**Hand-over after the customer visit: wooden motorized car kit**

The customer makes wooden craft kits and small plastic toy parts for schools. They want a motorized wooden car that pupils of 11 and over build in class, then run across a smooth, level hall floor. It is sold as loose parts, 10,000 kits a year.

What they need:

- Finished car no more than 180 mm long and 80 mm wide, to fit their storage trays, and under 180 g with cells.
- 3 V supply from the AA cells that schools stock (IEC LR6, up to 14.5 x 50.5 mm). It should draw about 0.9 W running on the level.
- A quick car: 4 m/s flat out on the level.
- No steering, but after 5 m it should be within 1 m of the line it was aimed along.
- Pupils must see the whole drive and work out its ratio by counting.
- A worksheet compares how often front and rear wheels turn over the same distance, so their diameters must differ by at least 10%.
- Built with hand tools, glue and a soldering iron. No bench press.
- Classroom handling: a palm leaning across the nose, 100 N; a knock on the side of a wheel, 25 N; a sideways knock on the on-off control, 25 N; a shove against the motor along the car, 50 N; fingers prising out a cell, 20 N.
- Dry rooms only.

Price aim: €4 ex works without cells, with new tooling written off over two years.

Two limits on their side. The wood line works straight strip against one end stop, and curved outlines would mean new machines. Packing is two people, so nothing can be fitted together before it ships.

## Design

**What the floor and the pupils ask for**

The car has to carry two AA cells in series, since that is what gives 3 V. They weigh 46 g. I expect about 140 g in all, perhaps 155 g. On a smooth floor I allow 4% of the weight as drag, 0.057 N at 145 g. The handling loads are far larger, so they size the structure, and the drag sizes the drive.

**Fitting the tray**

The cells settle the plan. A holder for two cells side by side is 58 x 31.4 mm. Set crosswise and fully supported, it needs a deck 58 wide, and with 16 mm a side for hubs and wheels the car is 90 wide, over the 80 allowed. Cells end to end need a holder about 50 mm longer. Even with it pushed right up to the nose, the car would be about 175 mm long, with only 5 mm to spare in the tray. So they lie side by side along the car, with the motor crosswise behind them and the switch last. I give them a deck 148 x 38 mm on a 110 mm wheelbase.

The simplest body is a solid pine block with the axles drilled through it. To reach from the deck's top to below the axles it would be 19.5 mm deep, and 148 x 38 x 19.5 mm at 0.5 g/cm³ is 55 g. A 5.5 mm deck on two 14 x 5 mm rails set on edge is 26 g. The block's extra 29 g could take the car to 184 g. Moulded bearing blocks under a plain deck would be light, but they need another mould. I choose deck and rails: straight planed strip, cut and drilled from one end stop. Only the motor's trough needs more, a 24 mm round cutter sunk 0.8 mm into the deck, and the customer must be asked whether the wood line can do that. Both rails are the same piece.

**Running straight without steering**

The axles turn directly in the rails. The rod is 3.175 mm and the holes 3.3 mm, so there is 0.125 mm of play. Across the 38 mm chassis each axle can skew by 0.125/38 = 0.0033. If front and rear skew opposite ways, the car runs on a radius of 110/0.0066, about 16.7 m, and is 0.75 m off line after 5 m. A 3.5 mm hole would put it nearly 2 m off.

The rails must not slide while the glue sets. A slip of 1 mm between rails 33 mm apart tilts the axle by 0.03, which uses 0.14 mm over the 4.6 mm of straight hole. That is more than the play, and the axle binds. Four beech dowels, 2 x 8 mm in 2.1 mm holes, prevent it.

A palm at the very tip of the nose, with the tail held down, puts 100 x 129/110 = 117 N on the front axle, 59 N a wheel. The wheel stands 14 mm outside the rail's middle, so the rod sees 820 N mm, or 261 MPa. Drawn low-carbon wire should take about 300. A 2.5 mm rod would see over 500 and bend.

**A drive that can be counted**

I choose a brushed 260-frame motor, 23.8 mm across. From a comparable motor I take 0.65 mN m at 4,200 rpm and 0.3 A, and 2.5 mN m and 1 A at stall. Wheels straight on the motor shaft would need 0.057 N x 24 mm = 1.4 mN m from it, so about 0.57 A and 1.7 W. That is nearly twice the power allowed. A closed gearbox hides what the pupils are meant to count, and costs a housing. One open spur stage does the job.

With 18 teeth driving 38 the ratio is 2.11. The axle turns at 1,990 rpm, and a 48 mm tyre gives 5.0 m/s. A 13-tooth pinion would pull harder but, even with the motor running faster at the lighter load, comes out just under 4 m/s, so I keep 18. The price is weak pull: 2.5 x 2.11/24 = 0.22 N at stall.

At module 1 the large gear is 39.2 mm over its tips. On 40 mm wheels it would clear the floor by 0.4 mm; on 48 mm it clears by 4.4. So the rear wheels are 48 and the front ones 40, which also gives the worksheet its 20% difference.

The gear sits outside the rail, against the wheel's hub. The pinion's face stands 2 mm clear of the wheel, and the teeth overlap by 3.2 mm. A second ring of 13 teeth on the pinion meshes with nothing. Both gears are acetal and run dry.

The motor lies in a trough 0.8 mm deep in the deck, whose floor sets the centres at 28.2 mm. The flanks would jam at about 27.8, so there is 0.4 mm for scatter in the wood. A galvanised steel strap, 0.6 x 18 mm, clamps the can. It first bears with 0.3 mm left under its feet, and two screws draw that down. A 50 N shove at shaft height, 11.1 mm above the deck, pulls the far screw with 50 x 11.1/37 = 15 N.

**Wheels that go on by hand**

Forty thousand wheels a year pay for moulds, so they are polypropylene cups with blind hubs. Two sizes mean two moulds, and the worksheet needs them. For tyres, a second moulded material would add more tooling; the price aim rules that out, and I buy O-rings, 31 x 3.5 and 39 x 3.5 mm, stretched 6 to 8% into a groove.

A tight smooth bore would need a press. Instead each axle end carries ten fine ridges, 3.23 mm over their tips, in bores of 3.16 mm. Only the ridges bite, and I estimate 70 to 90 N to push a wheel or gear on. Moulded bores vary by 0.034 mm either way, and at the tightest the force may more than double.

A 25 N knock at 20.5 mm radius puts 512 N mm into the hub. By 6M/(π x r x t²), 3.6 mm from the axis, a disc 1.8 mm thick would see 84 MPa. Thickened to 3 mm it sees about 30, close to what polypropylene stands.

Axles are cold-headed from wire, the strap comes from a small progressive die, and the three spacers are sawn from stock 6 x 4 mm tube. They and the gear's long hub leave each axle 1 mm of end float.

**Wiring and building**

The holder comes with two leads fitted, and its terminals have a rib between them against shorts. One more lead runs from motor to switch. A resettable fuse sits in it near the switch, in a nylon sleeve of 11 x 8 x 4 mm glued to the deck, as glue wouldn't hold on polyethylene, and the lead stays about 5 mm clear of the wheel. All three pass over or behind the motor, away from the gears. The latching switch is rated at 1 A, exactly the stall current of the comparable motor. That leaves no margin, so if our motor draws more on fresh cells, the switch needs a higher rating. Its 8 mm foot is glued into the deck.

Pupils glue the dowels and rails to the deck, pass the axles through, then push on the gear, spacers and wheels and stretch on the tyres. The pinion goes on the motor shaft, and the motor into its trough under the strap. The holder goes down on foam tape, and the switch and the fuse are glued in. Four solder joints follow, then the cells. The strap's screws free the motor; cells snap out.

**Check against the brief**

- Length and width: met, 154 mm of 180, and under 71 mm of 80 with end float.
- Mass: 140 g estimated, to be weighed.
- Supply: 3 V met, from two AA cells in series. The fit of cells at the full 14.5 mm isn't shown: the holder's troughs are 14.5 mm too, with nothing for tolerance, so its supplier must confirm the fit or widen them. 0.9 W running: to be tested.
- 4 m/s: to be tested with the fuse in, as its resistance slows the motor; 5.0 worked without it.
- Within 1 m after 5 m: to be tested. Axle play alone can use 0.75 m, and unequal tyres add to it.
- Visible, countable drive: met, one open stage of 18 and 38 teeth, seen from above and below. The wheel hides the large gear's face, and the instructions must say not to count the idle ring of 13.
- Wheel difference: met, 20% against the 10% asked.
- Hand assembly: to be tested with the tightest bores, where builders will have to lean on the part against the bench.
- Palm, 100 N: to be tested. The axle holds at 261 MPa, but the wood above it sees about 4 MPa, roughly where pine starts to dent.
- Wheel knock, 25 N: to be tested, at about 30 MPa.
- Switch knock, 25 N: to be tested. It lifts the glued foot with 25 x 21/5.25 = 100 N, 0.9 MPa on the glue, which must hold both ABS and pine.
- Motor shove, 50 N: to be tested. The screw's 15 N is modest, but if the strap's two legs share the shove as cantilevers, each sees 25 x 11.1 = 278 N mm, or 257 MPa in 0.6 x 18 mm sheet, near its yield.
- Cell change, 20 N: to be tested for peel; the mean pull on the tape is only 0.025 MPa.
- Dry rooms: met with bare pine and plated steel.
- Wood line: straight strip throughout, but the customer has still to confirm the motor's trough.
- Packing: met, as pupils do all the joining and only bought units come assembled.
- €4: not costed. Part prices, and four moulds and the strap die spread over 20,000 kits, have to be added up before release, along with the gear guard described below and any tooling for it. Straight strip, one rail for both sides, one axle for both ends, stock tube and O-ring tyres serve it.

I accept one weak spot: the high gearing suits smooth, level floors only. Two more I can't accept. The gears are open to fingers, and need a clear guard over the mesh that leaves the teeth countable; it isn't in the model yet. The other can burn a pupil. Without a fuse, nothing protects a stalled motor: against a wall the tyres grip, the motor takes up to 3 W, and I estimate 70 to 90 °C on its can after a quarter of an hour. The instructions must say to switch a stopped car off, and the lead from motor to switch is bought with a resettable fuse in it. The fuse must carry the running 0.3 A and the higher current while the car gathers speed, but trip in a stall before the can is too hot to touch. Its rating is still open, and the model gives none: the fuse's own resistance and part-used cells both cut the 1 A that should trip it. A tripped fuse is hot too, so its sleeve and glue need checking as well. The car can't be released until the fuse has passed a stall test, on part-used cells too.

design.py (build123d, millimetres) builds the pieces and their assembly, and ends with product, the parts list, where each made piece names the folder of its shop programs. Its other words: bodies: what moves as one, the first standing still; joins: how the copies of a body hold; joints: a tree, each at 0 in the pose drawn; holds_by: the pair that keeps a setting, or hand, or load; flexible: thin and springy; stops: copies that meet at the end of a range; couples: gears, screws, belts and cables; rolls: how it runs on the floor; springs: their two ends; cables: drawn only; order: each copy with the way it comes from, and how far; show: about six seconds of the product at work; along: threaded on before the wire is fixed; bends: pressed aside as the other moves; yearly: how many are made in a year; spec: the ratings, loads, sizes and flows of such a product; drives: what moves each axis; tolerances: datums, sizes and fits that matter, by piece. Part 1 of 2:

FILE: design.py
"""Wooden motorized kit car: a deck on two rails, two AA cells, a can motor and one open spur stage."""
from math import acos, asin, atan2, cos, degrees, pi, radians, sin, sqrt, tan

from build123d import *


# Chassis. Its frame lies on the front axle: x across, y toward the tail, z square to the deck.
CHASSIS_L = 148  # equal overhangs
DECK_W, DECK_T = 38, 5.5
RAIL_H, RAIL_T = 14, 5
WOOD_EDGE_R, WOOD_END_R = 1, 0.4
WHEELBASE, AXLE_DROP = 110, 6.5  # the axles lie this far under the deck
AXLE_HOLE_D = 3.3
LEAD_IN = 0.4  # chamfer at the mouth of a bore
DOWEL_D, DOWEL_L, DOWEL_PITCH = 2, 8, 76  # they keep the axle holes in line while the glue sets
DOWEL_HOLE_D, DOWEL_IN_DECK, DOWEL_IN_RAIL, DOWEL_CHAMFER = 2.1, 3.2, 5.2, 0.3
RAIL_X = (DECK_W - RAIL_T) / 2
DECK_TOP = AXLE_DROP + DECK_T

# Axles and spacers
AXLE_D, AXLE_L = 25.4 / 8, 66  # 1/8 inch rod
# A straight knurl at each end carries wheel and gear. Their bores are barely tight on the rod, and only its sharp ridges bite,
# so that they push on by hand with 70 to 90 N. The shallow furrows that the ridges are rolled up from are left off
AXLE_CHAMFER, KNURL_D, KNURL_L, KNURL_RIDGES = 0.4, 3.23, 12, 10  # the ridges pass through the rails
PRESS_BORE_D, BORE_BAND = 3.16, 0.034  # moulded bores are held to plus or minus the band
END_PLAY = 1
SPACER_D, SPACER_BORE_D = 6, 4  # stock 6 x 4 tube
HUB_X = 26  # inner end of the wheel hubs
THRUST_X = (DECK_W + END_PLAY) / 2
SPACER_L = HUB_X - THRUST_X

# Wheels. The tyres are O-rings, 31 x 3.5 and 39 x 3.5, stretched by 6 to 8% so that they stay seated at full speed.
# They are drawn at their fitted diameter with the cord unthinned
FRONT_TRACK, REAR_TRACK = 61, 59
FRONT_TYRE_D, REAR_TYRE_D, CORD_D = 40, 48, 3.5
TYRE_BEDDING = 0.2  # the ring beds this far into its groove
GROOVE_R = 1.8
FLANGE_H, FLANGE_Z, FLANGE_EDGE_R = 1.6, 3, 0.6  # outer flange: above the ring's bore, and out from its plane
LIP_H, LIP_Z = 0.7, -1.8  # inner lip
DOME_R = 110
WHEEL_WALL, WHEEL_WALL_AT_HUB = 1.8, 3  # the disc thickens toward the hub against side knocks
RIM_WALL, HUB_D, INSIDE_R = 1.2, 5.8, 0.5
DRAFT = 1.5
RAKE = degrees(asin((REAR_TYRE_D - FRONT_TYRE_D) / 2 / WHEELBASE))

# Gears: module 1, 20 degree involute
MODULE, PRESSURE_ANGLE, ROOT_R = 1, 20, 0.3
SHIFT, TOOTH_THINNING, CENTRE_PLAY = 0.4, 0.08, 0.2  # profile shift, plus on the pinion and minus on the gear; backlash
PINION_TEETH, STEP_TEETH, GEAR_TEETH = 18, 13, 38  # the step meshes with nothing here
PINION_X, PINION_W, STEP_W = -25.7, 6.35, 6.5  # outer face, 2 clear of the wheel, and the widths of both rings of teeth
RECESS_D, RECESS_DEPTH = 9, 3
STEP_TAPER = 0.98  # the idle ring narrows toward the motor, for draft
PINION_BORE_D, PINION_BORE_L, PINION_HUB_D, PINION_CORE_D, PINION_WEB = 1.99, 6, 4.6, 8.6, 2  # a blind bore, which the shaft bottoms in
GEAR_X, GEAR_W = -HUB_X, 3.5  # outer face, which the wheel's hub pushes home, and width
GEAR_RIM_D, GEAR_HUB_D, GEAR_WEB = 30, 6.8, 2.2
GEAR_GRIP_L, GEAR_PILOT_D = 4, 3.4  # the rest of the bore only guides the gear onto the axle
RATIO = GEAR_TEETH / PINION_TEETH
CENTRES = MODULE * (PINION_TEETH + GEAR_TEETH) / 2 + CENTRE_PLAY

# Motor, 260 frame. Its z runs out along the shaft from the front face.
MOTOR_D, MOTOR_L, CAN_L, CAN_WALL = 23.8, 27, 26, 0.6
NOSE_D, NOSE_L, CAN_EDGE_R = 19.5, 4, 1
BOSS_D, BOSS_H = 6.2, 1.6
FACE_HOLE_D, FACE_HOLE_PITCH = 2, 14
SHAFT_D, SHAFT_L, SHAFT_OUT, SHAFT_HOLE_D = 2, 38, 10, 2.8
SHAFT_CHAMFER, SHAFT_KNURL_D, SHAFT_KNURL_L = 0.3, 2.05, 6
BUSH_D, BUSH_L, BUSH_PLAY, FRONT_BUSH_Z, REAR_BUSH_Z = 5, 2.6, 0.04, -1.6, -27.8
WASHER_D, WASHER_T, ROTOR_FLOAT = 4, 0.3, 0.1
MAGNET_BORE_D, MAGNET_L, MAGNET_ARC, FIELD_Z = 17, 12, 130, -11.5
FIELD_CLOCK = 90  # from the solder lugs: the magnets lie in line with the brushes' contacts, so that each coil reverses as its pole faces a magnet
CORE_D, CORE_L, CORE_HUB_D, SHOE_T, SHOE_ARC, POLE_W, POLES = 16.2, 8, 4.4, 1.3, 96, 2.4, 3
COIL_FROM, COIL_TO, COIL_T = 2.6, 5.8, 2
COMMUTATOR_D, SEGMENT_T, SEGMENT_L, SEGMENT_ARC, RISER_D, RISER_L, RISER_W = 4.4, 0.3, 4.4, 106, 7, 1.6, 1
BRUSH_T, BRUSH_W, BRUSH_Z, BRUSH_PRESS = 0.15, 2, -22.6, 0.1
CAP_FLOOR, CAP_SPIGOT_L, CAP_BOSS_D, CAP_BOSS_H = 1.5, 4, 10, 2
TAB_W, TAB_L = 3, 1.6
MOTOR_LUG_R, MOTOR_LUG_W, MOTOR_LUG_L, MOTOR_LUG_T = 8, 2.4, 4, 0.3
RUNNING_TORQUE, STALL_TORQUE, MOTOR_RPM = 0.00065, 0.0025, 4200  # N m, and the speed under load; those of a like motor
CAN_BORE_D = MOTOR_D - 2 * CAN_WALL
COMMUTATOR_Z = REAR_BUSH_Z + BUSH_L + ROTOR_FLOAT + WASHER_T
MOTOR_X, MOTOR_CLOCK = -11.5, 42  # front face, and the turn of its two holes from upright

# Motor seat: a shallow trough in the deck. Its floor sets the gear centres, and its ends keep the pinion off the tyre
SEAT_D, SEAT_DEPTH, SEAT_PLAY = 24, 0.8, 0.2
SEAT_X, SEAT_L = MOTOR_X + (NOSE_L + MOTOR_L) / 2, MOTOR_L - NOSE_L + SEAT_PLAY
MOTOR_RISE = MOTOR_D / 2 - SEAT_DEPTH
MOTOR_Z = DECK_TOP + MOTOR_RISE
MOTOR_Y = WHEELBASE - sqrt(CENTRES**2 - MOTOR_Z**2)
SHAFT_END_Z = MOTOR_X - SHAFT_OUT - PINION_X  # from the pinion's outer face

# Motor strap. Two screws draw it down, and it clamps the can in its seat.
STRAP_W, STRAP_T, STRAP_X = 18, 0.6, 3
STRAP_R = MOTOR_D / 2
STRAP_DRAW = 0.3  # gap under the feet when the arch first bears on the can, which the screws draw on
STRAP_FOOT, STRAP_BEND_R, STRAP_CORNER_R, STRAP_HOLE_D = 7.5, 0.8, 1.5, 3
STRAP_RISE = MOTOR_RISE - STRAP_DRAW
SCREW_D, SCREW_L, SCREW_HEAD_D, SCREW_HEAD_H = 2.6, 6, 4.9, 2.1  # pan-head tapping screw
SCREW_PITCH, SCREW_PILOT_D = 34, 1.7

# Battery holder for two AA cells (IEC LR6, 14.5 x 50.5 at most)
CELL_D, CELL_L, CELL_NUB_D, CELL_NUB_H, CELL_EDGE_R = 14.3, 50.3, 5.1, 1.2, 0.5
HOLDER_L, HOLDER_H, HOLDER_END_T, HOLDER_Y = 58, 15, 1.5, 39
CELL_PITCH, CRADLE_D, CRADLE_WALL, CELL_CATCH = 14.7, 14.5, 1.1, 0.5
HOLDER_TOP_R, HOLDER_CHAMFER = 6.5, 3
NOTCH_TOP, NOTCH_BOTTOM, NOTCH_R = 19, 12, 2
WIRE_HOLE_D, WIRE_HOLE_Z, HOLDER_EDGE_R = 1.2, 9.5, 0.4
EYELET_D, EYELET_HEAD_D, EYELET_HEAD_T, EYELET_WALL, EYELET_ROLL, EYELET_PETALS = 3.6, 5.8, 0.4, 0.3, 0.6, 6
RIVET_D, CONTACT_T, HOLDER_LUG_L, HOLDER_LUG_W = 1.2, 0.3, 5.5, 2.6
HOLDER_LUG_LEAN = 60  # outward from upright
BARRIER_T, BARRIER_OUT, BARRIER_H = 1.5, 2.5, 14  # a rib between plus and minus, so that no pin or coin touches both
SPRING_WIRE, SPRING_BASE_D, SPRING_TIP_D, SPRING_TURNS, SPRING_EYE_D = 0.5, 7, 3.4, 4, 7.8  # 9 long when free
PAD_L, PAD_W, PAD_T, PAD_R = 54, 15, 1, 2  # double-sided foam tape
HOLDER_W = CELL_PITCH + CRADLE_D + 2 * CRADLE_WALL
CELL_Z = CRADLE_D / 2 + CRADLE_WALL
HOLDER_INSIDE = HOLDER_L / 2 - HOLDER_END_T
FRONT_CONTACT_Y, REAR_CONTACT_Y = -HOLDER_INSIDE + CONTACT_T + EYELET_HEAD_T, HOLDER_INSIDE - EYELET_HEAD_T
SPRING_L = REAR_CONTACT_Y - CELL_L + HOLDER_INSIDE

# Latching push button
SWITCH_X, SWITCH_Y = -5.5, 120
SWITCH_D, COLLAR_D, NECK_D, BUTTON_D = 10.5, 14, 9.5, 6.5
TAPER_Z, COLLAR_Z, COLLAR_T, NECK_Z, BUTTON_Z = 11.5, 15.5, 2, 21, 23.5
SWITCH_BORE_D, SWITCH_FLOOR, BUTTON_FLANGE_T, BUTTON_PLAY = 8.4, 2, 4, 0.2
BUTTON_TRAVEL, BUTTON_LATCHED = 2.1, 1.5  # to its stop, and where the latch holds it on
KEY_W, KEY_R, KEY_PLAY = 1, 3.6, 0.1  # two ribs in the bore run in grooves of the button's flange, and keep its cam in line with the latch
SWITCH_EDGE_R = 0.5
SPIGOT_D, SPIGOT_L, SWITCH_HOLE_D = 8, 5, 8.3  # its foot is glued into the deck, against side knocks
BRIDGE_D, BRIDGE_T, BRIDGE_CHAMFER = 6.6, 2, 0.5
BLADE_GAP, BLADE_PRESS = 0.5, 0.15  # the blades end this far under the bridge, which spreads each by this much
SWITCH_SPRING_D, SWITCH_SPRING_WIRE, SWITCH_POST_D = 4, 0.4, 2.8  # 11 long when free
LATCH_WIRE, LATCH_X, LATCH_Z, LATCH_HOOK, LATCH_FOOT = 0.3, -3.7, 12.7, 0.9, 1.5
CAM_X, CAM_W, CAM_H, CAM_DEPTH = -3.4, 3, 2.8, 0.7
HEART = [(-0.3, 0.4), (1, 1.3), (1, 1.7), (0.65, 1.35), (0.3, 1.35), (0.3, 1.7), (-0.5, 1.1)]  # above the latch's tip
CAM_TOOTH = [(0.7, 1.95), (0.7, 2.5), (0.3, 2.5)]  # it stops the latch over the heart's notch
SWITCH_LUG_W, SWITCH_LUG_T, SWITCH_LUG_Z, SWITCH_LUG_OUT = 2, 0.2, 4, 8.5
SWITCH_LUG_R = BRIDGE_D / 2 - BLADE_PRESS + SWITCH_LUG_T / 2
BRIDGE_Z = COLLAR_Z - BUTTON_FLANGE_T - BRIDGE_T

LEAD_D, SOLDER_HOLE_D = 1.3, 1.2

# Resettable fuse in the lead from motor to switch. Its sleeve is glued to the deck
FUSE_X, FUSE_Y = 11.5, 118.5
FUSE_L, FUSE_W, FUSE_H, FUSE_EDGE_R = 11, 8, 4, 1.5

ON_FLOOR = (Align.CENTER, Align.CENTER, Align.MIN)
HANGING = (Align.CENTER, Align.CENTER, Align.MAX)


def polar(radius, angle):
    return radius * cos(radians(angle)), radius * sin(radians(angle))


def drilled_hole(depth):
    """A blind dowel hole with its lead-in and drill point, mouth at z = 0, running up."""
    r = DOWEL_HOLE_D / 2
    with BuildSketch(Plane.XZ) as section:
        Polygon((0, 0), (r + LEAD_IN, 0), (r, LEAD_IN), (r, depth), (0, depth + r / tan(radians(59))), align=None)
    with BuildPart() as hole:
        revolve(section.sketch, Axis.Z)
    return hole.part


def make_deck():
    """Underside at z = 0, grain along y."""
    hole = drilled_hole(DOWEL_IN_DECK)
    with BuildPart() as deck:
        with BuildSketch(Plane.XZ):
            with Locations((0, DECK_T / 2)):
                RectangleRounded(DECK_W, DECK_T, WOOD_EDGE_R)
        extrude(amount=CHASSIS_L / 2, both=True)
        fillet(deck.faces().filter_by(Axis.Y).edges(), WOOD_END_R)
        with GridLocations(2 * RAIL_X, DOWEL_PITCH, 2, 2):
            add(hole, mode=Mode.SUBTRACT)
        with Locations((SWITCH_X, SWITCH_Y - WHEELBASE / 2, DECK_T)):
            CounterSinkHole(SWITCH_HOLE_D / 2, SWITCH_HOLE_D / 2 + LEAD_IN, counter_sink_angle=90)
        with Locations((SEAT_X, MOTOR_Y - WHEELBASE / 2, DECK_T - SEAT_DEPTH + SEAT_D / 2)):
            Cylinder(SEAT_D / 2, SEAT_L, rotation=(0, 90, 0), mode=Mode.SUBTRACT)
        with Locations((STRAP_X, MOTOR_Y - WHEELBASE / 2, DECK_T)), GridLocations(0, SCREW_PITCH, 1, 2):
            Hole(SCREW_PILOT_D / 2)
    return deck.part


def make_rail():
    """The axle holes lie at z = 0, grain along y; it fits either side."""
    hole = drilled_hole(DOWEL_IN_RAIL)
    with BuildPart() as rail:
        with BuildSketch(Plane.XZ):
            with Locations((0, AXLE_DROP - RAIL_H / 2)):
                RectangleRounded(RAIL_T, RAIL_H, WOOD_EDGE_R)
        extrude(amount=CHASSIS_L / 2, both=True)
        fillet(rail.faces().filter_by(Axis.Y).edges(), WOOD_END_R)
        with Locations(Plane.YZ.offset(RAIL_T / 2)), GridLocations(WHEELBASE, 0, 2, 1):
            CounterSinkHole(AXLE_HOLE_D / 2, AXLE_HOLE_D / 2 + LEAD_IN, counter_sink_angle=90)
        with Locations((0, 0, AXLE_DROP)), GridLocations(0, DOWEL_PITCH, 1, 2):
            add(hole, rotation=(180, 0, 0), mode=Mode.SUBTRACT)
    return rail.part


def make_dowel():
    with BuildPart() as dowel:
        Cylinder(DOWEL_D / 2, DOWEL_L)
        chamfer(dowel.edges().filter_by(GeomType.CIRCLE), DOWEL_CHAMFER)
    return dowel.part


def knurl_ridges(rod_d, crest_d):
    """The section of a straight knurl's sharp ridges."""
    side = (crest_d - rod_d) / sqrt(2)
    with BuildSketch() as ridges:
        with PolarLocations(rod_d / 2, KNURL_RIDGES, 180 / KNURL_RIDGES):
            Rectangle(side, side, rotation=45)
    return ridges.sketch


def make_axle():
    ridges = knurl_ridges(AXLE_D, KNURL_D)
    with BuildPart() as axle:
        Cylinder(AXLE_D / 2, AXLE_L)
        chamfer(axle.edges().filter_by(GeomType.CIRCLE), AXLE_CHAMFER)
        for end in (-1, 1):
            extrude(ridges.moved(Pos(Z=end * (AXLE_L / 2 - KNURL_L))), KNURL_L - AXLE_CHAMFER, dir=(0, 0, end))
    return axle.part


def make_spacer():
    with BuildPart() as spacer:
        Cylinder(SPACER_D / 2, SPACER_L, align=ON_FLOOR)
        Hole(SPACER_BORE_D / 2)
    return spacer.part


def wheel(tyre_d, track):
    """A domed cup with a blind hub. The tyre's plane is z = 0, and z points away from the car."""
    seat_r = tyre_d / 2 - CORD_D
    flange_r, rim_r = seat_r + FLANGE_H, seat_r + TYRE_BEDDING - RIM_WALL
    hub_z, bore_z = HUB_X - track / 2, (AXLE_L - track) / 2
    crown = FLANGE_Z + DOME_R - sqrt(DOME_R**2 - flange_r**2)
    slope = tan(radians(DRAFT))

    def ceiling(r, wall):
        return r, crown - DOME_R + sqrt(DOME_R**2 - r**2) - wall

    hub_root = ceiling(HUB_D / 2 + slope * (bore_z - hub_z), WHEEL_WALL_AT_HUB)
    rim_root = ceiling(rim_r - slope * (FLANGE_Z - WHEEL_WALL - LIP_Z), WHEEL_WALL)
    with BuildPart() as part:
        with BuildSketch(Plane.XZ) as section:
            with BuildLine():
                RadiusArc((0, crown), (flange_r, FLANGE_Z), DOME_R)
                Polyline((flange_r, FLANGE_Z), (flange_r, 0), (seat_r + LIP_H, 0), (seat_r + LIP_H, LIP_Z), (rim_r, LIP_Z), rim_root)
                Line(rim_root, hub_root)
                Polyline(hub_root, (HUB_D / 2, hub_z), (PRESS_BORE_D / 2 + LEAD_IN, hub_z), (PRESS_BORE_D / 2, hub_z + LEAD_IN),
                         (PRESS_BORE_D / 2, bore_z), (0, bore_z), (0, crown))
            make_face()
            fillet(section.vertices().sort_by_distance((flange_r, FLANGE_Z))[0], FLANGE_EDGE_R)
            fillet([section.vertices().sort_by_distance(root)[0] for root in (hub_root, rim_root)], INSIDE_R)
            fillet(section.vertices().sort_by_distance((PRESS_BORE_D / 2, bore_z))[0], AXLE_CHAMFER)
            with Locations((seat_r + TYRE_BEDDING + GROOVE_R, 0)):
                Circle(GROOVE_R, mode=Mode.SUBTRACT)
        revolve(axis=Axis.Z)
    return part.part


def make_front_wheel():
    return wheel(FRONT_TYRE_D, FRONT_TRACK)


def make_rear_wheel():
    return wheel(REAR_TYRE_D, REAR_TRACK)


def tyre(tyre_d):
    with BuildPart() as ring:
        Torus((tyre_d - CORD_D) / 2, CORD_D / 2)
    return ring.part


def make_front_tyre():
    return tyre(FRONT_TYRE_D)


def make_rear_tyre():
    return tyre(REAR_TYRE_D)


def gear_outline(teeth, shift):
    """Involute teeth, the first one on +x."""
    pitch_r = MODULE * teeth / 2
    base_r, tip_r, root_r = pitch_r * cos(radians(PRESSURE_ANGLE)), pitch_r + (1 + shift) * MODULE, pitch_r - (1.25 - shift) * MODULE
    thickness = MODULE * (pi / 2 + 2 * shift * tan(radians(PRESSURE_ANGLE))) - TOOTH_THINNING

    def involute(r):
        return tan(acos(base_r / r)) - acos(base_r / r)

    def half_angle(r):
        return degrees(thickness / (2 * pitch_r) + involute(pitch_r) - involute(r))

    start_r = max(base_r, root_r + 1.5 * ROOT_R)
    radii = [start_r + (tip_r - start_r) * (k / 4) ** 1.5 for k in range(5)]
    with BuildSketch() as tooth:
        with BuildLine():
            flank = Spline([polar(r, half_angle(r)) for r in radii])
            Polyline(flank @ 0, polar(root_r - MODULE, half_angle(start_r)), (root_r - MODULE, 0))
            mirror(about=Plane.XZ)
            RadiusArc(flank @ 1, polar(tip_r, -half_angle(tip_r)), tip_r)
        make_face()
    with BuildSketch() as outline:
        Circle(root_r)
        with PolarLocations(0, teeth):
            add(tooth.sketch)
        fillet([v for v in outline.vertices() if abs(Vector(v).length - root_r) < 0.01], ROOT_R)
    return outline.sketch


def circles_at(builder, z):
    """The full circles among a part's edges at one height."""
    return builder.edges().filter_by(lambda e: e.is_closed and abs(e.center().Z - z) < 0.01)


def make_pinion():
    """Two rings of teeth in one piece. The outer face is z = 0, and z points to the motor."""
    working, step = gear_outline(PINION_TEETH, SHIFT), gear_outline(STEP_TEETH, SHIFT)
    step_end = scale(step, STEP_TAPER)
    length, hub_end = PINION_W + STEP_W, SHAFT_END_Z + PINION_BORE_L
    with BuildPart() as pinion:
        extrude(working, PINION_W, dir=(0, 0, 1))
        loft([step.moved(Pos(Z=PINION_W)), step_end.moved(Pos(Z=length))], ruled=True)
        with BuildSketch():
            Circle(RECESS_D / 2)
        extrude(amount=RECESS_DEPTH, taper=DRAFT, mode=Mode.SUBTRACT)
        with BuildSketch(Plane.XY.offset(length)):
            Circle(PINION_CORE_D / 2)
        extrude(amount=RECESS_DEPTH + PINION_WEB - length, taper=DRAFT, mode=Mode.SUBTRACT)
        with BuildSketch(Plane.XY.offset(RECESS_DEPTH + PINION_WEB)):
            Circle(PINION_HUB_D / 2)
        extrude(amount=hub_end - RECESS_DEPTH - PINION_WEB, taper=DRAFT)
        fillet(circles_at(pinion, RECESS_DEPTH) + circles_at(pinion, RECESS_DEPTH + PINION_WEB), INSIDE_R)
        with Locations((0, 0, hub_end)):
            CounterSinkHole(PINION_BORE_D / 2, PINION_BORE_D / 2 + LEAD_IN, PINION_BORE_L, counter_sink_angle=90)
    return pinion.part


def make_axle_gear():
    """The outer face is z = 0, and z points to the rail, which the long hub bears on."""
    outline = gear_outline(GEAR_TEETH, -SHIFT)
    hub_end = -GEAR_X - THRUST_X
    with BuildPart() as gear:
        extrude(outline, GEAR_W, dir=(0, 0, 1))
        with BuildSketch(Plane.XY.offset(GEAR_W)):
            Circle(GEAR_RIM_D / 2)
        extrude(amount=GEAR_WEB - GEAR_W, taper=2 * DRAFT, mode=Mode.SUBTRACT)
        with BuildSketch(Plane.XY.offset(GEAR_WEB)):
            Circle(GEAR_HUB_D / 2)
        extrude(amount=hub_end - GEAR_WEB, taper=DRAFT)
        fillet(circles_at(gear, GEAR_WEB), INSIDE_R)
        with Locations((0, 0, hub_end)):
            CounterSinkHole(GEAR_PILOT_D / 2, GEAR_PILOT_D / 2 + LEAD_IN, hub_end - GEAR_GRIP_L, counter_sink_angle=90)
        with Locations((0, 0, GEAR_GRIP_L)):
            CounterSinkHole(PRESS_BORE_D / 2, GEAR_PILOT_D / 2, counter_sink_angle=60)
    return gear.part


def make_motor_strap():
    """An arch with two feet. Their underside is z = 0, and the motor's axis runs along x."""
    inner, outer, rise = STRAP_R, STRAP_R + STRAP_T, STRAP_RISE
    with BuildPart() as strap:
        with BuildSketch(Plane.YZ) as section:
            with BuildLine():
                Polyline((inner, rise), (inner, 0), (outer + STRAP_FOOT, 0), (outer + STRAP_FOOT, STRAP_T), (outer, STRAP_T), (outer, rise))
                RadiusArc((0, rise + outer), (outer, rise), outer)
                Line((0, rise + outer), (0, rise + inner))
                RadiusArc((0, rise + inner), (inner, rise), inner)
            make_face()
            fillet(section.vertices().sort_by_distance((outer, STRAP_T))[0], STRAP_BEND_R)
            fillet(section.vertices().sort_by_distance((inner, 0))[0], STRAP_BEND_R + STRAP_T)
            mirror(about=Plane.YZ)
        extrude(amount=STRAP_W / 2, both=True)
        upright = strap.edges().filter_by(Axis.Z).group_by(Axis.Y)
        fillet(upright[0] + upright[-1], STRAP_CORNER_R)
        with GridLocations(0, SCREW_PITCH, 1, 2):
            Hole(STRAP_HOLE_D / 2)
    return strap.part


def make_strap_screw():
    """The head bears at z = 0."""
    r, head_r = SCREW_D / 2, SCREW_HEAD_D / 2
    with BuildPart() as screw:
        with BuildSketch(Plane.XZ) as section:
            Polygon((0, -SCREW_L), (0.2 * r, -SCREW_L), (r, 0.8 * SCREW_D - SCREW_L), (r, 0), (head_r, 0), (head_r, SCREW_HEAD_H), (0, SCREW_HEAD_H), align=None)
            fillet(section.vertices().sort_by_distance((head_r, SCREW_HEAD_H))[0], SCREW_HEAD_H / 2)
        revolve(axis=Axis.Z)
        with BuildSketch(Plane.XY.offset(SCREW_HEAD_H)):
            with PolarLocations(0, 2, angular_range=180):
                Rectangle(SCREW_D, SCREW_D / 5)
        extrude(amount=-SCREW_HEAD_H / 2, mode=Mode.SUBTRACT)
    return screw.part


def make_tape_pad():
    with BuildPart() as pad:
        with BuildSketch():
            RectangleRounded(PAD_W, PAD_L, PAD_R)
        extrude(amount=PAD_T)
    return pad.part


def sector(inner_d, outer_d, arc):
    """A piece of a ring, centred on +x."""
    with BuildSketch() as piece:
        Circle(outer_d / 2)
        Circle(inner_d / 2, mode=Mode.SUBTRACT)
        Polygon((0, 0), polar(outer_d, -arc / 2), (outer_d, 0), polar(outer_d, arc / 2), align=None, mode=Mode.INTERSECT)
    return piece.sketch


def make_motor_can():
    r, nose, w = MOTOR_D / 2, NOSE_D / 2, CAN_WALL
    stop = sector(CAN_BORE_D - 3 * w, CAN_BORE_D + w, 180 - MAGNET_ARC)
    with BuildPart() as can:
        with BuildSketch(Plane.XZ) as section:
            Polygon((BUSH_D / 2, -w), (nose - w, -w), (nose - w, -NOSE_L - w), (r - w, -NOSE_L - w), (r - w, -CAN_L), (r, -CAN_L), (r, -NOSE_L), (nose, -NOSE_L),
                    (nose, 0), (BOSS_D / 2, 0), (BOSS_D / 2, BOSS_H), (SHAFT_HOLE_D / 2, BOSS_H), (SHAFT_HOLE_D / 2, BOSS_H - w), (BUSH_D / 2, BOSS_H - w), align=None)
            fillet([section.vertices().sort_by_distance(p)[0] for p in ((nose, 0), (r, -NOSE_L))], CAN_EDGE_R)
            fillet([section.vertices().sort_by_distance(p)[0] for p in ((nose - w, -w), (r - w, -NOSE_L - w), (nose, -NOSE_L))], CAN_EDGE_R - w)
        revolve(axis=Axis.Z)
        with GridLocations(FACE_HOLE_PITCH, 0, 2, 1):
            Hole(FACE_HOLE_D / 2, 2 * w)
        # the lug that the magnets are pressed against
        extrude(stop.moved(Location((0, 0, FIELD_Z), (0, 0, FIELD_CLOCK - 90))), TAB_W / 2, both=True)
        # two tabs, bent over the end cap
        with Locations((0, 0, -CAN_L)), PolarLocations(r - w, 2, 90):
            Box(w, TAB_W, MOTOR_L - CAN_L + w, align=(Align.CENTER, Align.CENTER, Align.MAX))
        with Locations((0, 0, -MOTOR_L)), PolarLocations(r - w, 2, 90):
            Box(TAB_L, TAB_W, w, align=(Align.MAX, Align.CENTER, Align.MAX))
    return can.part


def make_motor_magnet():
    arc = sector(MAGNET_BORE_D, CAN_BORE_D, MAGNET_ARC)
    with BuildPart() as magnet:
        extrude(arc, MAGNET_L / 2, both=True)
    return magnet.part


def make_magnet_spring():
    bow = sector(CAN_BORE_D - 4 * CAN_WALL, CAN_BORE_D - 3 * CAN_WALL, 180 - MAGNET_ARC)
    with BuildPart() as spring:
        extrude(bow, CORE_L / 2, both=True)
    return spring.part


def make_motor_bush():
    with BuildPart() as bush:
        Cylinder(BUSH_D / 2, BUSH_L, align=ON_FLOOR)
        Hole((SHAFT_D + BUSH_PLAY) / 2)
    return bush.part


def make_motor_cap():
    with BuildPart() as cap:
        with Locations((0, 0, -MOTOR_L)):
            Cylinder(MOTOR_D / 2, MOTOR_L - CAN_L, align=ON_FLOOR)
            Cylinder(CAN_BORE_D / 2, MOTOR_L - CAN_L + CAP_SPIGOT_L, align=ON_FLOOR)
            Cylinder(CAP_BOSS_D / 2, CAP_BOSS_H, align=HANGING)
        with Locations((0, 0, CAP_FLOOR - MOTOR_L)):
            Cylinder(CAN_BORE_D / 2 - CAP_FLOOR, CAP_SPIGOT_L, align=ON_FLOOR, mode=Mode.SUBTRACT)
        with Locations((0, 0, REAR_BUSH_Z)):
            Cylinder(BUSH_D / 2, BUSH_L, align=ON_FLOOR, mode=Mode.SUBTRACT)
        Hole(SHAFT_HOLE_D / 2)
        with Locations((0, 0, -CAN_L)), PolarLocations(CAN_BORE_D / 2 - CAN_WALL / 2, 2, 90):
            Box(2 * CAN_WALL, TAB_W, MOTOR_L - CAN_L, align=(Align.MIN, Align.CENTER, Align.MAX), mode=Mode.SUBTRACT)
        with Locations((0, 0, -MOTOR_L)), PolarLocations(MOTOR_LUG_R, 2):
            Box(MOTOR_LUG_T, MOTOR_LUG_W, CAP_FLOOR, align=ON_FLOOR, mode=Mode.SUBTRACT)
    return cap.part


def make_motor_brush():
    """A leaf that lies on the commutator; its tail is the solder lug."""
    reach = COMMUTATOR_D / 2 - BRUSH_PRESS
    with BuildPart() as brush:
        with BuildSketch(Plane.XY.offset(BRUSH_Z)):
            with Locations((MOTOR_LUG_R + MOTOR_LUG_T / 2, reach)):
                Rectangle(MOTOR_LUG_R + BRUSH_W, BRUSH_T, align=(Align.MAX, Align.MIN))
                Rectangle(MOTOR_LUG_T, reach, align=(Align.MAX, Align.MAX))
        extrude(amount=BRUSH_W / 2, both=True)
        with BuildSketch(Plane.YZ.offset(MOTOR_LUG_R)):
            with Locations((0, -MOTOR_L - MOTOR_LUG_L)):
                Rectangle(MOTOR_LUG_W, MOTOR_L + MOTOR_LUG_L + BRUSH_Z + BRUSH_W / 2, align=(Align.CENTER, Align.MIN))
            with Locations((0, -MOTOR_L - MOTOR_LUG_L + MOTOR_LUG_W / 2)):
                Circle(SOLDER_HOLE_D / 2, mode=Mode.SUBTRACT)
        extrude(amount=MOTOR_LUG_T / 2, both=True)
    return brush.part


def make_motor_shaft():
    """Its end has a fine straight knurl, whose ridges grip the pinion."""
    ridges = knurl_ridges(SHAFT_D, SHAFT_KNURL_D)
    with BuildPart() as shaft:
        with Locations((0, 0, SHAFT_OUT)):
            Cylinder(SHAFT_D / 2, SHAFT_L, align=HANGING)
        chamfer(shaft.edges().filter_by(GeomType.CIRCLE), SHAFT_CHAMFER)
        extrude(ridges.moved(Pos(Z=SHAFT_OUT - SHAFT_KNURL_L)), SHAFT_KNURL_L - SHAFT_CHAMFER, dir=(0, 0, 1))
    return shaft.part


def make_rotor_core():
    """The stack of three-pole laminations, with its sleeve."""
    shoe = sector(CORE_D - 2 * SHOE_T, CORE_D, SHOE_ARC)
    with BuildPart() as core:
        with BuildSketch(Plane.XY.offset(FIELD_Z)):
            with PolarLocations(0, POLES):
                add(shoe)
                Rectangle((CORE_D - SHOE_T) / 2, POLE_W, align=(Align.MIN, Align.CENTER))
        extrude(amount=CORE_L / 2, both=True)
        with BuildSketch(Plane.XY.offset(FIELD_Z - CORE_L / 2)):
            Circle(CORE_HUB_D / 2)
        extrude(amount=FRONT_BUSH_Z - ROTOR_FLOAT - WASHER_T - FIELD_Z + CORE_L / 2)
        Hole(SHAFT_D / 2)
    return core.part


def make_rotor_coil():
    with BuildPart() as coil:
        with BuildSketch(Plane.YZ.offset(COIL_FROM)):
            RectangleRounded(POLE_W + 2 * COIL_T, CORE_L + 2 * COIL_T, COIL_T)
            Rectangle(POLE_W, CORE_L, mode=Mode.SUBTRACT)
        extrude(amount=COIL_TO - COIL_FROM)
    return coil.part


def make_commutator_hub():
    with BuildPart() as hub:
        with Locations((0, 0, COMMUTATOR_Z)):
            Cylinder(COMMUTATOR_D / 2 - SEGMENT_T, FIELD_Z - CORE_L / 2 - COMMUTATOR_Z, align=ON_FLOOR)
        with Locations((0, 0, COMMUTATOR_Z + SEGMENT_L)):
            Cylinder(RISER_D / 2, RISER_L, align=ON_FLOOR)
        Hole(SHAFT_D / 2, MOTOR_L)
    return hub.part


def make_commutator_segment():
    arc = sector(COMMUTATOR_D - 2 * SEGMENT_T, COMMUTATOR_D, SEGMENT_ARC)
    with BuildPart() as segment:
        extrude(arc.moved(Pos(Z=COMMUTATOR_Z)), SEGMENT_L, dir=(0, 0, 1))
        with Locations((COMMUTATOR_D / 2 - SEGMENT_T / 2, 0, COMMUTATOR_Z + SEGMENT_L)):
            Box((RISER_D - COMMUTATOR_D) / 2 + 2 * SEGMENT_T, RISER_W, SEGMENT_T, align=(Align.MIN, Align.CENTER, Align.MAX))
    return segment.part


def make_thrust_washer():
    with BuildPart() as washer:
        Cylinder(WASHER_D / 2, WASHER_T, align=HANGING)
        Hole(SHAFT_D / 2)
    return washer.part


# The battery holder is bought as one unit, with its two leads on their lugs.
def make_holder_shell():
    """Underside at z = 0, cells along y."""
    with BuildPart() as shell:
        with BuildSketch(Plane.XZ):
            with Locations((0, CELL_Z)):
                SlotCenterToCenter(CELL_PITCH, 2 * CELL_Z)
                with GridLocations(CELL_PITCH, 0, 2, 1):
                    Circle(CRADLE_D / 2, mode=Mode.SUBTRACT)
                Rectangle(CELL_PITCH + CELL_D - 2 * CELL_CATCH, HOLDER_H, align=(Align.CENTER, Align.MIN), mode=Mode.SUBTRACT)
                Rectangle(CELL_PITCH, CELL_Z, mode=Mode.SUBTRACT)
        extrude(amount=HOLDER_INSIDE, both=True)
        with BuildSketch(Plane.YZ) as notch:
            Polygon((-NOTCH_BOTTOM / 2, CELL_Z), (NOTCH_BOTTOM / 2, CELL_Z), (NOTCH_TOP / 2, HOLDER_H), (-NOTCH_TOP / 2, HOLDER_H), align=None)
            fillet(notch.vertices().group_by(Axis.Y)[0], NOTCH_R)
        extrude(amount=HOLDER_W, both=True, mode=Mode.SUBTRACT)
        with BuildSketch(Plane.XZ.offset(HOLDER_INSIDE), Plane.XZ.offset(-HOLDER_L / 2)) as end:
            Rectangle(HOLDER_W, HOLDER_H, align=(Align.CENTER, Align.MIN))
            fillet(end.vertices().group_by(Axis.Y)[-1], HOLDER_TOP_R)
            chamfer(end.vertices().group_by(Axis.Y)[0], HOLDER_CHAMFER)
        extrude(amount=HOLDER_END_T)
        ends = shell.faces().sort_by(Axis.Y)
        fillet(ends[0].edges() + ends[-1].edges(), HOLDER_EDGE_R)
        with Locations(Plane.XZ.offset(HOLDER_L / 2)), Locations((0, WIRE_HOLE_Z)):
            Hole(WIRE_HOLE_D / 2, HOLDER_END_T)
        with Locations((0, HOLDER_INSIDE, 0)):
            Box(BARRIER_T, HOLDER_END_T + BARRIER_OUT, BARRIER_H, align=(Align.CENTER, Align.MIN, Align.MIN))
        with Locations((-CELL_PITCH / 2, HOLDER_INSIDE, CELL_Z)):
            Cylinder(SPRING_EYE_D / 2, 2 * CONTACT_T, rotation=(90, 0, 0), mode=Mode.SUBTRACT)
        for x, y, d in ((-1, -1, EYELET_D), (1, -1, RIVET_D), (-1, 1, EYELET_D), (1, 1, EYELET_D)):
            with Locations((x * CELL_PITCH / 2, y * HOLDER_L / 2, CELL_Z)):
                Cylinder(d / 2, 2 * HOLDER_END_T, rotation=(90, 0, 0), mode=Mode.SUBTRACT)
    return shell.part


def make_holder_eyelet():
    """The contact face is z = 0; the split, rolled rim lies outside the wall."""
    grip = EYELET_HEAD_T + HOLDER_END_T + CONTACT_T
    with BuildPart() as eyelet:
        Cylinder(EYELET_HEAD_D / 2, EYELET_HEAD_T, align=ON_FLOOR)
        Cylinder(EYELET_D / 2, grip, align=ON_FLOOR)
        with Locations((0, 0, grip)):
            Cylinder(EYELET_HEAD_D / 2, EYELET_ROLL, align=ON_FLOOR)
        Hole(EYELET_D / 2 - EYELET_WALL)
        fillet(eyelet.edges().group_by(Axis.Z)[-1], EYELET_ROLL * 0.8)
        with Locations((0, 0, grip)), PolarLocations(0, EYELET_PETALS):
            Box(EYELET_HEAD_D, EYELET_WALL, EYELET_ROLL, align=(Align.MIN, Align.CENTER, Align.MIN), mode=Mode.SUBTRACT)
    return eyelet.part


def make_holder_rivet():
    with BuildPart() as rivet:
        Cylinder(EYELET_HEAD_D / 2, EYELET_HEAD_T, align=ON_FLOOR)
        Cylinder(RIVET_D / 2, EYELET_HEAD_T + HOLDER_END_T + CONTACT_T, align=ON_FLOOR)
        with Locations((0, 0, EYELET_HEAD_T + HOLDER_END_T + CONTACT_T)):
            Cone(RIVET_D * 0.75, RIVET_D / 2, CONTACT_T, align=ON_FLOOR)
    return rivet.part


def make_holder_lug():
    with BuildPart() as lug:
        with BuildSketch():
            Circle(EYELET_HEAD_D / 2)
            with Locations((HOLDER_LUG_L / 2, 0)):
                SlotCenterToCenter(HOLDER_LUG_L, HOLDER_LUG_W)
            Circle(EYELET_D / 2, mode=Mode.SUBTRACT)
            with Locations((HOLDER_LUG_L, 0)):
                Circle(SOLDER_HOLE_D / 2, mode=Mode.SUBTRACT)
        extrude(amount=CONTACT_T)
    return lug.part


def contact_coil():
    """A conical coil, as the cell presses it."""
    rise, narrowing = SPRING_L - SPRING_WIRE / 2, (SPRING_BASE_D - SPRING_TIP_D) / 2
    helix = Edge.make_helix(rise / SPRING_TURNS, rise, SPRING_BASE_D / 2, (0, 0, SPRING_WIRE / 4), angle=-degrees(atan2(narrowing, rise)))
    halves = 2 * SPRING_TURNS
    with BuildPart() as coil:
        with BuildSketch(Plane(helix @ 0, z_dir=helix % 0)):
            Circle(SPRING_WIRE / 2)
        sweep(path=Wire([helix.trim(k / halves, (k + 1) / halves) for k in range(halves)]), is_frenet=True)
        Box(CELL_D, CELL_D, SPRING_L, align=ON_FLOOR, mode=Mode.INTERSECT)
    return coil.part


def make_holder_spring():
    """Its last turn is riveted under the head of an eyelet."""
    coil = contact_coil()
    with BuildPart() as spring:
        Cylinder(SPRING_EYE_D / 2, CONTACT_T, align=ON_FLOOR)
        Hole(EYELET_D / 2)
        add(coil)
    return spring.part


def make_link_spring():
    """Its tail runs to the other cell's plus contact, and puts the cells in series."""
    coil = contact_coil()
    with BuildPart() as spring:
        with BuildSketch():
            Circle(SPRING_EYE_D / 2)
            with Locations((-CELL_PITCH / 2, 0)):
                SlotCenterToCenter(CELL_PITCH, EYELET_HEAD_D)
            Circle(RIVET_D / 2, mode=Mode.SUBTRACT)
            with Locations((-CELL_PITCH, 0)):
                Circle(EYELET_D / 2, mode=Mode.SUBTRACT)
        extrude(amount=CONTACT_T)
        add(coil)
    return spring.part


def make_cell():
    """Minus end at z = 0."""
    with BuildPart() as cell:
        Cylinder(CELL_D / 2, CELL_L - CELL_NUB_H, align=ON_FLOOR)
        fillet(cell.edges().filter_by(GeomType.CIRCLE), CELL_EDGE_R)
        Cylinder(CELL_NUB_D / 2, CELL_L, align=ON_FLOOR)
    return cell.part


def make_switch_housing():
    with BuildPart() as housing:
        with BuildSketch(Plane.XZ) as section:
            Polygon((0, -SPIGOT_L), (SPIGOT_D / 2 - LEAD_IN, -SPIGOT_L), (SPIGOT_D / 2, LEAD_IN - SPIGOT_L), (SPIGOT_D / 2, 0), (SWITCH_D / 2, 0),
                    (SWITCH_D / 2, TAPER_Z), (COLLAR_D / 2, COLLAR_Z), (COLLAR_D / 2, COLLAR_Z + COLLAR_T), (NECK_D / 2, COLLAR_Z + COLLAR_T),
                    (NECK_D / 2, NECK_Z), ((BUTTON_D + BUTTON_PLAY) / 2, NECK_Z), ((BUTTON_D + BUTTON_PLAY) / 2, COLLAR_Z), (SWITCH_BORE_D / 2, COLLAR_Z),
                    (SWITCH_BORE_D / 2, SWITCH_FLOOR), (0, SWITCH_FLOOR), align=None)
            fillet([section.vertices().sort_by_distance(p)[0] for p in ((COLLAR_D / 2, COLLAR_Z + COLLAR_T), (NECK_D / 2, NECK_Z))], SWITCH_EDGE_R)
        revolve(axis=Axis.Z)
        with Locations((0, 0, SWITCH_LUG_Z)), GridLocations(0, 2 * SWITCH_LUG_R, 1, 2):
            Box(SWITCH_LUG_OUT, SWITCH_LUG_T, SWITCH_LUG_W, align=(Align.MIN, Align.CENTER, Align.CENTER), mode=Mode.SUBTRACT)
        with Locations((LATCH_X, 0, SWITCH_FLOOR)):
            Hole(LATCH_WIRE / 2, LATCH_FOOT)
        # the post guides the spring and ends the stroke
        with Locations((0, 0, SWITCH_FLOOR)):
            Cylinder(SWITCH_POST_D / 2, BRIDGE_Z - BUTTON_TRAVEL - SWITCH_FLOOR, align=ON_FLOOR)
        with Locations((0, 0, BRIDGE_Z)), PolarLocations(KEY_R, 2, 90):
            Box(KEY_W, KEY_W, COLLAR_Z - BRIDGE_Z, align=(Align.MIN, Align.CENTER, Align.MIN))
    return housing.part


def make_switch_button():
    """Its flange carries the heart-shaped cam that the latch runs round."""
    with BuildPart() as button:
        with Locations((0, 0, COLLAR_Z)):
            Cylinder(BUTTON_D / 2, BUTTON_Z - COLLAR_Z, align=ON_FLOOR)
            Cylinder((SWITCH_BORE_D - BUTTON_PLAY) / 2, BUTTON_FLANGE_T, align=HANGING)
        fillet(button.edges().group_by(Axis.Z)[-1], BUTTON_D / 5)
        with Locations((0, 0, COLLAR_Z)), PolarLocations(KEY_R - BUTTON_PLAY / 2, 2, 90):
            Box(KEY_W, KEY_W + KEY_PLAY, BUTTON_FLANGE_T, align=(Align.MIN, Align.CENTER, Align.MAX), mode=Mode.SUBTRACT)
        split(bisect_by=Plane.YZ.offset(CAM_X))
        with BuildSketch(Plane.YZ.offset(CAM_X)):
            with Locations((0, LATCH_Z - LATCH_WIRE)):
                Rectangle(CAM_W, CAM_H, align=(Align.CENTER, Align.MIN))
            for island in (HEART, CAM_TOOTH):
                Polygon(*[(y, LATCH_Z + z) for y, z in island], align=None, mode=Mode.SUBTRACT)
        extrude(amount=CAM_DEPTH, mode=Mode.SUBTRACT)
    return button.part


def make_switch_latch():
    with BuildPart() as latch:
        with BuildLine(Plane.XZ) as wire:
            FilletPolyline((LATCH_X, SWITCH_FLOOR - LATCH_FOOT), (LATCH_X, LATCH_Z), (LATCH_X + LATCH_HOOK, LATCH_Z), radius=LATCH_WIRE)
        with BuildSketch(Plane((LATCH_X, 0, SWITCH_FLOOR - LATCH_FOOT))):
            Circle(LATCH_WIRE / 2)
        sweep(path=wire.wire())
    return latch.part


def make_switch_bridge():
    with BuildPart() as bridge:
        with Locations((0, 0, BRIDGE_Z)):
            Cylinder(BRIDGE_D / 2, BRIDGE_T, align=ON_FLOOR)
        chamfer(bridge.edges().group_by(Axis.Z)[0], BRIDGE_CHAMFER)
    return bridge.part


def make_switch_spring():
    with BuildPart() as spring:
        Cylinder(SWITCH_SPRING_D / 2, BRIDGE_Z - SWITCH_FLOOR, align=ON_FLOOR)
        Hole(SWITCH_SPRING_D / 2 - SWITCH_SPRING_WIRE)
    return spring.part


def make_switch_terminal():
    """A springy blade that the bridge wipes along, and a solder lug through the wall."""
    with BuildPart() as terminal:
        with BuildSketch(Plane.XZ):
            with Locations((0, SWITCH_FLOOR)):
                Rectangle(SWITCH_LUG_W, BRIDGE_Z - BLADE_GAP - SWITCH_FLOOR, align=(Align.CENTER, Align.MIN))
            with Locations((0, SWITCH_LUG_Z)):
                Rectangle(SWITCH_LUG_OUT, SWITCH_LUG_W, align=(Align.MIN, Align.CENTER))
            with Locations((SWITCH_LUG_OUT - SWITCH_LUG_W / 2, SWITCH_LUG_Z)):
                Circle(SOLDER_HOLE_D / 2, mode=Mode.SUBTRACT)
        extrude(amount=SWITCH_LUG_T / 2, both=True)
    return terminal.part


def make_fuse():
    """The fuse in its sleeve, with a lead out of either end. Underside at z = 0, leads along x."""
    with BuildPart() as fuse:
        with BuildSketch(Plane.YZ):
            with Locations((0, FUSE_H / 2)):
                RectangleRounded(FUSE_W, FUSE_H, FUSE_EDGE_R)
        extrude(amount=FUSE_L / 2, both=True)
    return fuse.part


# Places. The larger rear wheels tip the chassis down toward the nose.
CHASSIS = Pos(0, -WHEELBASE / 2, FRONT_TYRE_D / 2) * Rot(RAKE, 0, 0)
SIDES = (-1, 1)  # the gears are on side -1
MESH_ANGLE = degrees(atan2(WHEELBASE - MOTOR_Y, MOTOR_Z))  # line of centres, from upright toward the nose


def across(x, y, z=0, way=1, clock=0):
    """A place on the chassis whose z points across the car, and whose x is turned from upright toward the nose."""
    return CHASSIS * Pos(x, y, z) * Rot(clock, 0, 0) * Location(Plane((0, 0, 0), (0, 0, 1), (way, 0, 0)))


def point(x, y, z, frame=CHASSIS):
    return [round(v, 3) for v in (frame * Pos(x, y, z)).position]


def heading(x, y, z, frame=CHASSIS):
    return [round(v, 5) for v in ((frame * Pos(x, y, z)).position - frame.position).normalized()]


MIDDLE = CHASSIS * Pos(0, WHEELBASE / 2, 0)
MOTOR = across(MOTOR_X, MOTOR_Y, MOTOR_Z, -1, MOTOR_CLOCK)
STRAP = CHASSIS * Pos(STRAP_X, MOTOR_Y, DECK_TOP + STRAP_DRAW)
HOLDER = CHASSIS * Pos(0, HOLDER_Y, DECK_TOP + PAD_T)
SWITCH = CHASSIS * Pos(SWITCH_X, SWITCH_Y, DECK_TOP)


def in_holder(side, y, way):
    """A place on a cell's axis, z toward the tail (1) or the nose (-1)."""
    return HOLDER * Pos(side * CELL_PITCH / 2, y, CELL_Z) * Rot(-90 * way, 0, 0)

if __name__ == "__main__":
    rail, dowel, axle, spacer, screw = make_rail(), make_dowel(), make_axle(), make_spacer(), make_strap_screw()
    front_wheel, rear_wheel, front_tyre, rear_tyre = make_front_wheel(), make_rear_wheel(), make_front_tyre(), make_rear_tyre()
    magnet, bush, brush, coil, segment, washer = make_motor_magnet(), make_motor_bush(), make_motor_brush(), make_rotor_coil(), make_commutator_segment(), make_thrust_washer()
    eyelet, lug, cell, terminal = make_holder_eyelet(), make_holder_lug(), make_cell(), make_switch_terminal()
    assembly = Compound(children=[
        MIDDLE * Pos(0, 0, AXLE_DROP) * make_deck(),  # Deck-1
        *[MIDDLE * Pos(s * RAIL_X, 0, 0) * rail for s in SIDES],  # Rail
        *[MIDDLE * Pos(s * RAIL_X, e * DOWEL_PITCH / 2, AXLE_DROP + DOWEL_IN_DECK - DOWEL_L / 2) * dowel for s in SIDES for e in SIDES],  # Dowel
        *[across(0, y) * axle for y in (0, WHEELBASE)],  # Axle
        *[across(s * THRUST_X, y, way=s) * spacer for s, y in ((-1, 0), (1, 0), (1, WHEELBASE))],  # Spacer
        *[across(s * FRONT_TRACK / 2, 0, way=s) * front_wheel for s in SIDES],  # Front wheel
        *[across(s * FRONT_TRACK / 2, 0, way=s) * front_tyre for s in SIDES],  # Front tyre
        *[across(s * REAR_TRACK / 2, WHEELBASE, way=s) * rear_wheel for s in SIDES],  # Rear wheel
        *[across(s * REAR_TRACK / 2, WHEELBASE, way=s) * rear_tyre for s in SIDES],  # Rear tyre
        across(GEAR_X, WHEELBASE, clock=MESH_ANGLE + 180 / GEAR_TEETH) * make_axle_gear(),  # Axle gear-1
        across(PINION_X, MOTOR_Y, MOTOR_Z, clock=MESH_ANGLE + 180) * make_pinion(),  # Pinion-1
        STRAP * make_motor_strap(),  # Motor strap-1
        *[STRAP * Pos(0, s * SCREW_PITCH / 2, STRAP_T) * screw for s in SIDES],  # Strap screw
        MOTOR * make_motor_can(),  # Motor can-1
        *[MOTOR * Pos(Z=FIELD_Z) * Rot(Z=FIELD_CLOCK + a) * magnet for a in (0, 180)],  # Motor magnet
        MOTOR * Pos(Z=FIELD_Z) * Rot(Z=FIELD_CLOCK + 90) * make_magnet_spring(),  # Magnet spring-1
        *[MOTOR * Pos(Z=z) * bush for z in (FRONT_BUSH_Z, REAR_BUSH_Z)],  # Motor bush
        MOTOR * make_motor_cap(),  # Motor end cap-1
        *[MOTOR * Rot(Z=a) * brush for a in (0, 180)],  # Motor brush
        MOTOR * make_motor_shaft(),  # Motor shaft-1
        MOTOR * make_rotor_core(),  # Rotor core-1
        *[MOTOR * Pos(Z=FIELD_Z) * Rot(Z=k * 360 / POLES) * coil for k in range(POLES)],  # Rotor coil
        MOTOR * make_commutator_hub(),  # Commutator hub-1
        *[MOTOR * Rot(Z=(k + 0.5) * 360 / POLES) * segment for k in range(POLES)],  # Commutator segment
        *[MOTOR * Pos(Z=z) * washer for z in (FRONT_BUSH_Z - ROTOR_FLOAT, COMMUTATOR_Z)],  # Thrust washer
        CHASSIS * Pos(0, HOLDER_Y, DECK_TOP) * make_tape_pad(),  # Tape pad-1
        HOLDER * make_holder_shell(),  # Battery holder-1
        *[in_holder(*at) * eyelet for at in ((-1, FRONT_CONTACT_Y, -1), (-1, REAR_CONTACT_Y, 1), (1, REAR_CONTACT_Y, 1))],  # Holder eyelet
        in_holder(1, FRONT_CONTACT_Y, -1) * make_holder_rivet(),  # Holder rivet-1
        *[in_holder(s, HOLDER_L / 2, 1) * Rot(Z=-90 + s * HOLDER_LUG_LEAN) * lug for s in SIDES],  # Holder lug
        in_holder(-1, HOLDER_INSIDE + CONTACT_T, -1) * make_holder_spring(),  # Holder spring-1
        in_holder(1, -HOLDER_INSIDE, 1) * make_link_spring(),  # Link spring-1
        *[in_holder(*at) * cell for at in ((-1, FRONT_CONTACT_Y + CELL_L, -1), (1, REAR_CONTACT_Y - CELL_L, 1))],  # Cell
        SWITCH * make_switch_housing(),  # Switch housing-1
        SWITCH * make_switch_button(),  # Switch button-1
        SWITCH * make_switch_latch(),  # Switch latch-1
        SWITCH * make_switch_bridge(),  # Switch bridge-1
        SWITCH * Pos(Z=SWITCH_FLOOR) * make_switch_spring(),  # Switch spring-1
        *[SWITCH * Pos(Y=s * SWITCH_LUG_R) * terminal for s in SIDES],  # Switch terminal
        CHASSIS * Pos(FUSE_X, FUSE_Y, DECK_TOP) * make_fuse(),  # Fuse-1
    ])

MOTOR_UNIT = "brushed DC motor, 260 frame, 3 V 0.3 W, knurled 2 mm shaft"
HOLDER_UNIT = "battery holder 2 x AA, 3 V, with flying leads and a barrier between its terminals"
SWITCH_UNIT = "latching push button switch, 1 A 30 V"
YELLOW = "#f7d117 plastic"
UP, DOWN = heading(0, 0, 1), heading(0, 0, -1)

STATOR = ["Motor can-1", "Motor magnet-1", "Motor magnet-2", "Magnet spring-1", "Motor bush-1", "Motor bush-2", "Motor end cap-1", "Motor brush-1", "Motor brush-2"]
ROTOR = ["Motor shaft-1", "Rotor core-1", "Rotor coil-1", "Rotor coil-2", "Rotor coil-3", "Commutator hub-1",
         "Commutator segment-1", "Commutator segment-2", "Commutator segment-3", "Thrust washer-1", "Thrust washer-2"]
HOLDER_PARTS = ["Battery holder-1", "Holder eyelet-1", "Holder eyelet-2", "Holder eyelet-3", "Holder rivet-1",
                "Holder lug-1", "Holder lug-2", "Holder spring-1", "Link spring-1"]
SWITCH_PARTS = ["Switch housing-1", "Switch button-1", "Switch latch-1", "Switch bridge-1", "Switch spring-1", "Switch terminal-1", "Switch terminal-2"]

MOTOR_LUG_Z = -MOTOR_L - MOTOR_LUG_L + MOTOR_LUG_W / 2
HOLDER_LUG_X, HOLDER_LUG_Y = CELL_PITCH / 2 + HOLDER_LUG_L * sin(radians(HOLDER_LUG_LEAN)), HOLDER_L / 2 + CONTACT_T
HOLDER_LUG_Z = CELL_Z + HOLDER_LUG_L * cos(radians(HOLDER_LUG_LEAN))
SWITCH_LUG_X = SWITCH_LUG_OUT - SWITCH_LUG_W / 2


def via(place, way, frame=CHASSIS):
    """A point of a lead, and the way that it runs there."""
    return ["chassis", point(*place, frame), heading(*way, frame)]


product = {
    "name": "Wooden motorized car kit",
    "yearly": 10000,
    "pieces": {
        "Deck": {"folder": "deck", "material": "pine", "finish": "pine"},
        "Rail": {"folder": "rail", "material": "pine", "finish": "pine"},
        "Dowel": {"folder": "dowel", "material": "beech", "finish": "beech"},
        "Axle": {"folder": "axle", "material": "cold-heading steel C10C", "finish": "zinc steel"},
        "Spacer": {"folder": "spacer", "material": "HDPE", "finish": "white plastic"},
        "Front wheel": {"folder": "front_wheel", "material": "PP", "finish": YELLOW},
        "Rear wheel": {"folder": "rear_wheel", "material": "PP", "finish": YELLOW},
        "Axle gear": {"folder": "axle_gear", "material": "acetal (POM)", "finish": YELLOW},
        "Pinion": {"folder": "pinion", "material": "acetal (POM)", "finish": YELLOW},
        "Motor strap": {"folder": "motor_strap", "material": "galvanised steel DX51D", "finish": "#8f8c82 zinc steel"},
        "Tape pad": {"folder": "tape_pad", "material": "foam", "finish": "black foam"},  # PE foam with adhesive on both faces
        "Front tyre": {"bought": "O-ring 31 x 3.5, NBR 70, stretched on as a tyre", "material": "rubber NBR", "finish": "black rubber"},
        "Rear tyre": {"bought": "O-ring 39 x 3.5, NBR 70, stretched on as a tyre", "material": "rubber NBR", "finish": "black rubber"},
        "Strap screw": {"bought": f"TAPPING {SCREW_D}x{SCREW_L}"},
        "Cell": {"bought": "CELL AA", "finish": "black paint", "grams": 23},
        "Motor can": {"bought": MOTOR_UNIT, "material": "steel DC01", "finish": "#c4c5a4 zinc steel"},
        "Motor magnet": {"bought": MOTOR_UNIT, "material": "ferrite", "finish": "dark grey paint", "grams": 3.6},
        "Magnet spring": {"bought": MOTOR_UNIT, "material": "spring steel", "finish": "steel"},
        "Motor bush": {"bought": MOTOR_UNIT, "material": "sintered bronze", "finish": "bronze"},
        "Motor end cap": {"bought": MOTOR_UNIT, "material": "PA6", "finish": "#e4e0cc plastic"},
        "Motor brush": {"bought": MOTOR_UNIT, "material": "phosphor bronze", "finish": "copper", "flexible": True},
        "Motor shaft": {"bought": MOTOR_UNIT, "material": "stainless steel 420", "finish": "steel"},
        "Rotor core": {"bought": MOTOR_UNIT, "material": "electrical steel M400-50A", "finish": "steel"},
        "Rotor coil": {"bought": MOTOR_UNIT, "material": "copper", "finish": "copper", "grams": 0.9},
        "Commutator hub": {"bought": MOTOR_UNIT, "material": "PA6", "finish": "#e4e0cc plastic"},
        "Commutator segment": {"bought": MOTOR_UNIT, "material": "copper", "finish": "copper"},
        "Thrust washer": {"bought": MOTOR_UNIT, "material": "PA6", "finish": "white plastic"},
        "Battery holder": {"bought": HOLDER_UNIT, "material": "ABS", "finish": "black plastic"},
        "Holder eyelet": {"bought": HOLDER_UNIT, "material": "brass C260", "finish": "nickel"},
        "Holder rivet": {"bought": HOLDER_UNIT, "material": "brass C260", "finish": "nickel"},
        "Holder lug": {"bought": HOLDER_UNIT, "material": "brass C260", "finish": "nickel"},
        "Holder spring": {"bought": HOLDER_UNIT, "material": "spring steel", "finish": "nickel", "flexible": True},
        "Link spring": {"bought": HOLDER_UNIT, "material": "spring steel", "finish": "nickel", "flexible": True},
        "Switch housing": {"bought": SWITCH_UNIT, "material": "ABS", "finish": "black plastic"},
        "Switch button": {"bought": SWITCH_UNIT, "material": "acetal (POM)", "finish": "#e8e8e4 plastic"},
        "Switch latch": {"bought": SWITCH_UNIT, "material": "spring steel", "finish": "steel", "flexible": True},
        "Switch bridge": {"bought": SWITCH_UNIT, "material": "brass C260", "finish": "brass"},
        "Switch spring": {"bought": SWITCH_UNIT, "material": "spring steel", "finish": "steel", "grams": 0.1},
        "Switch terminal": {"bought": SWITCH_UNIT, "material": "phosphor bronze", "finish": "bronze", "flexible": True},
        "Fuse": {"bought": "motor lead, 24 AWG, with a resettable fuse in a nylon sleeve", "material": "PA6", "finish": "black plastic", "grams": 0.5},
    },
    "bodies": {
        "chassis": ["Deck-1"],
        # The spacers lie loose between rail and hub, and need not turn with their axle
        "front axle": ["Axle-1", "Spacer-1", "Spacer-2", "Front wheel-1", "Front wheel-2", "Front tyre-1", "Front tyre-2"],
        "rear axle": ["Axle-2", "Spacer-3", "Axle gear-1", "Rear wheel-1", "Rear wheel-2", "Rear tyre-1", "Rear tyre-2"],
        "rotor": [*ROTOR, "Pinion-1"],
        "button": ["Switch button-1", "Switch bridge-1"],
    },
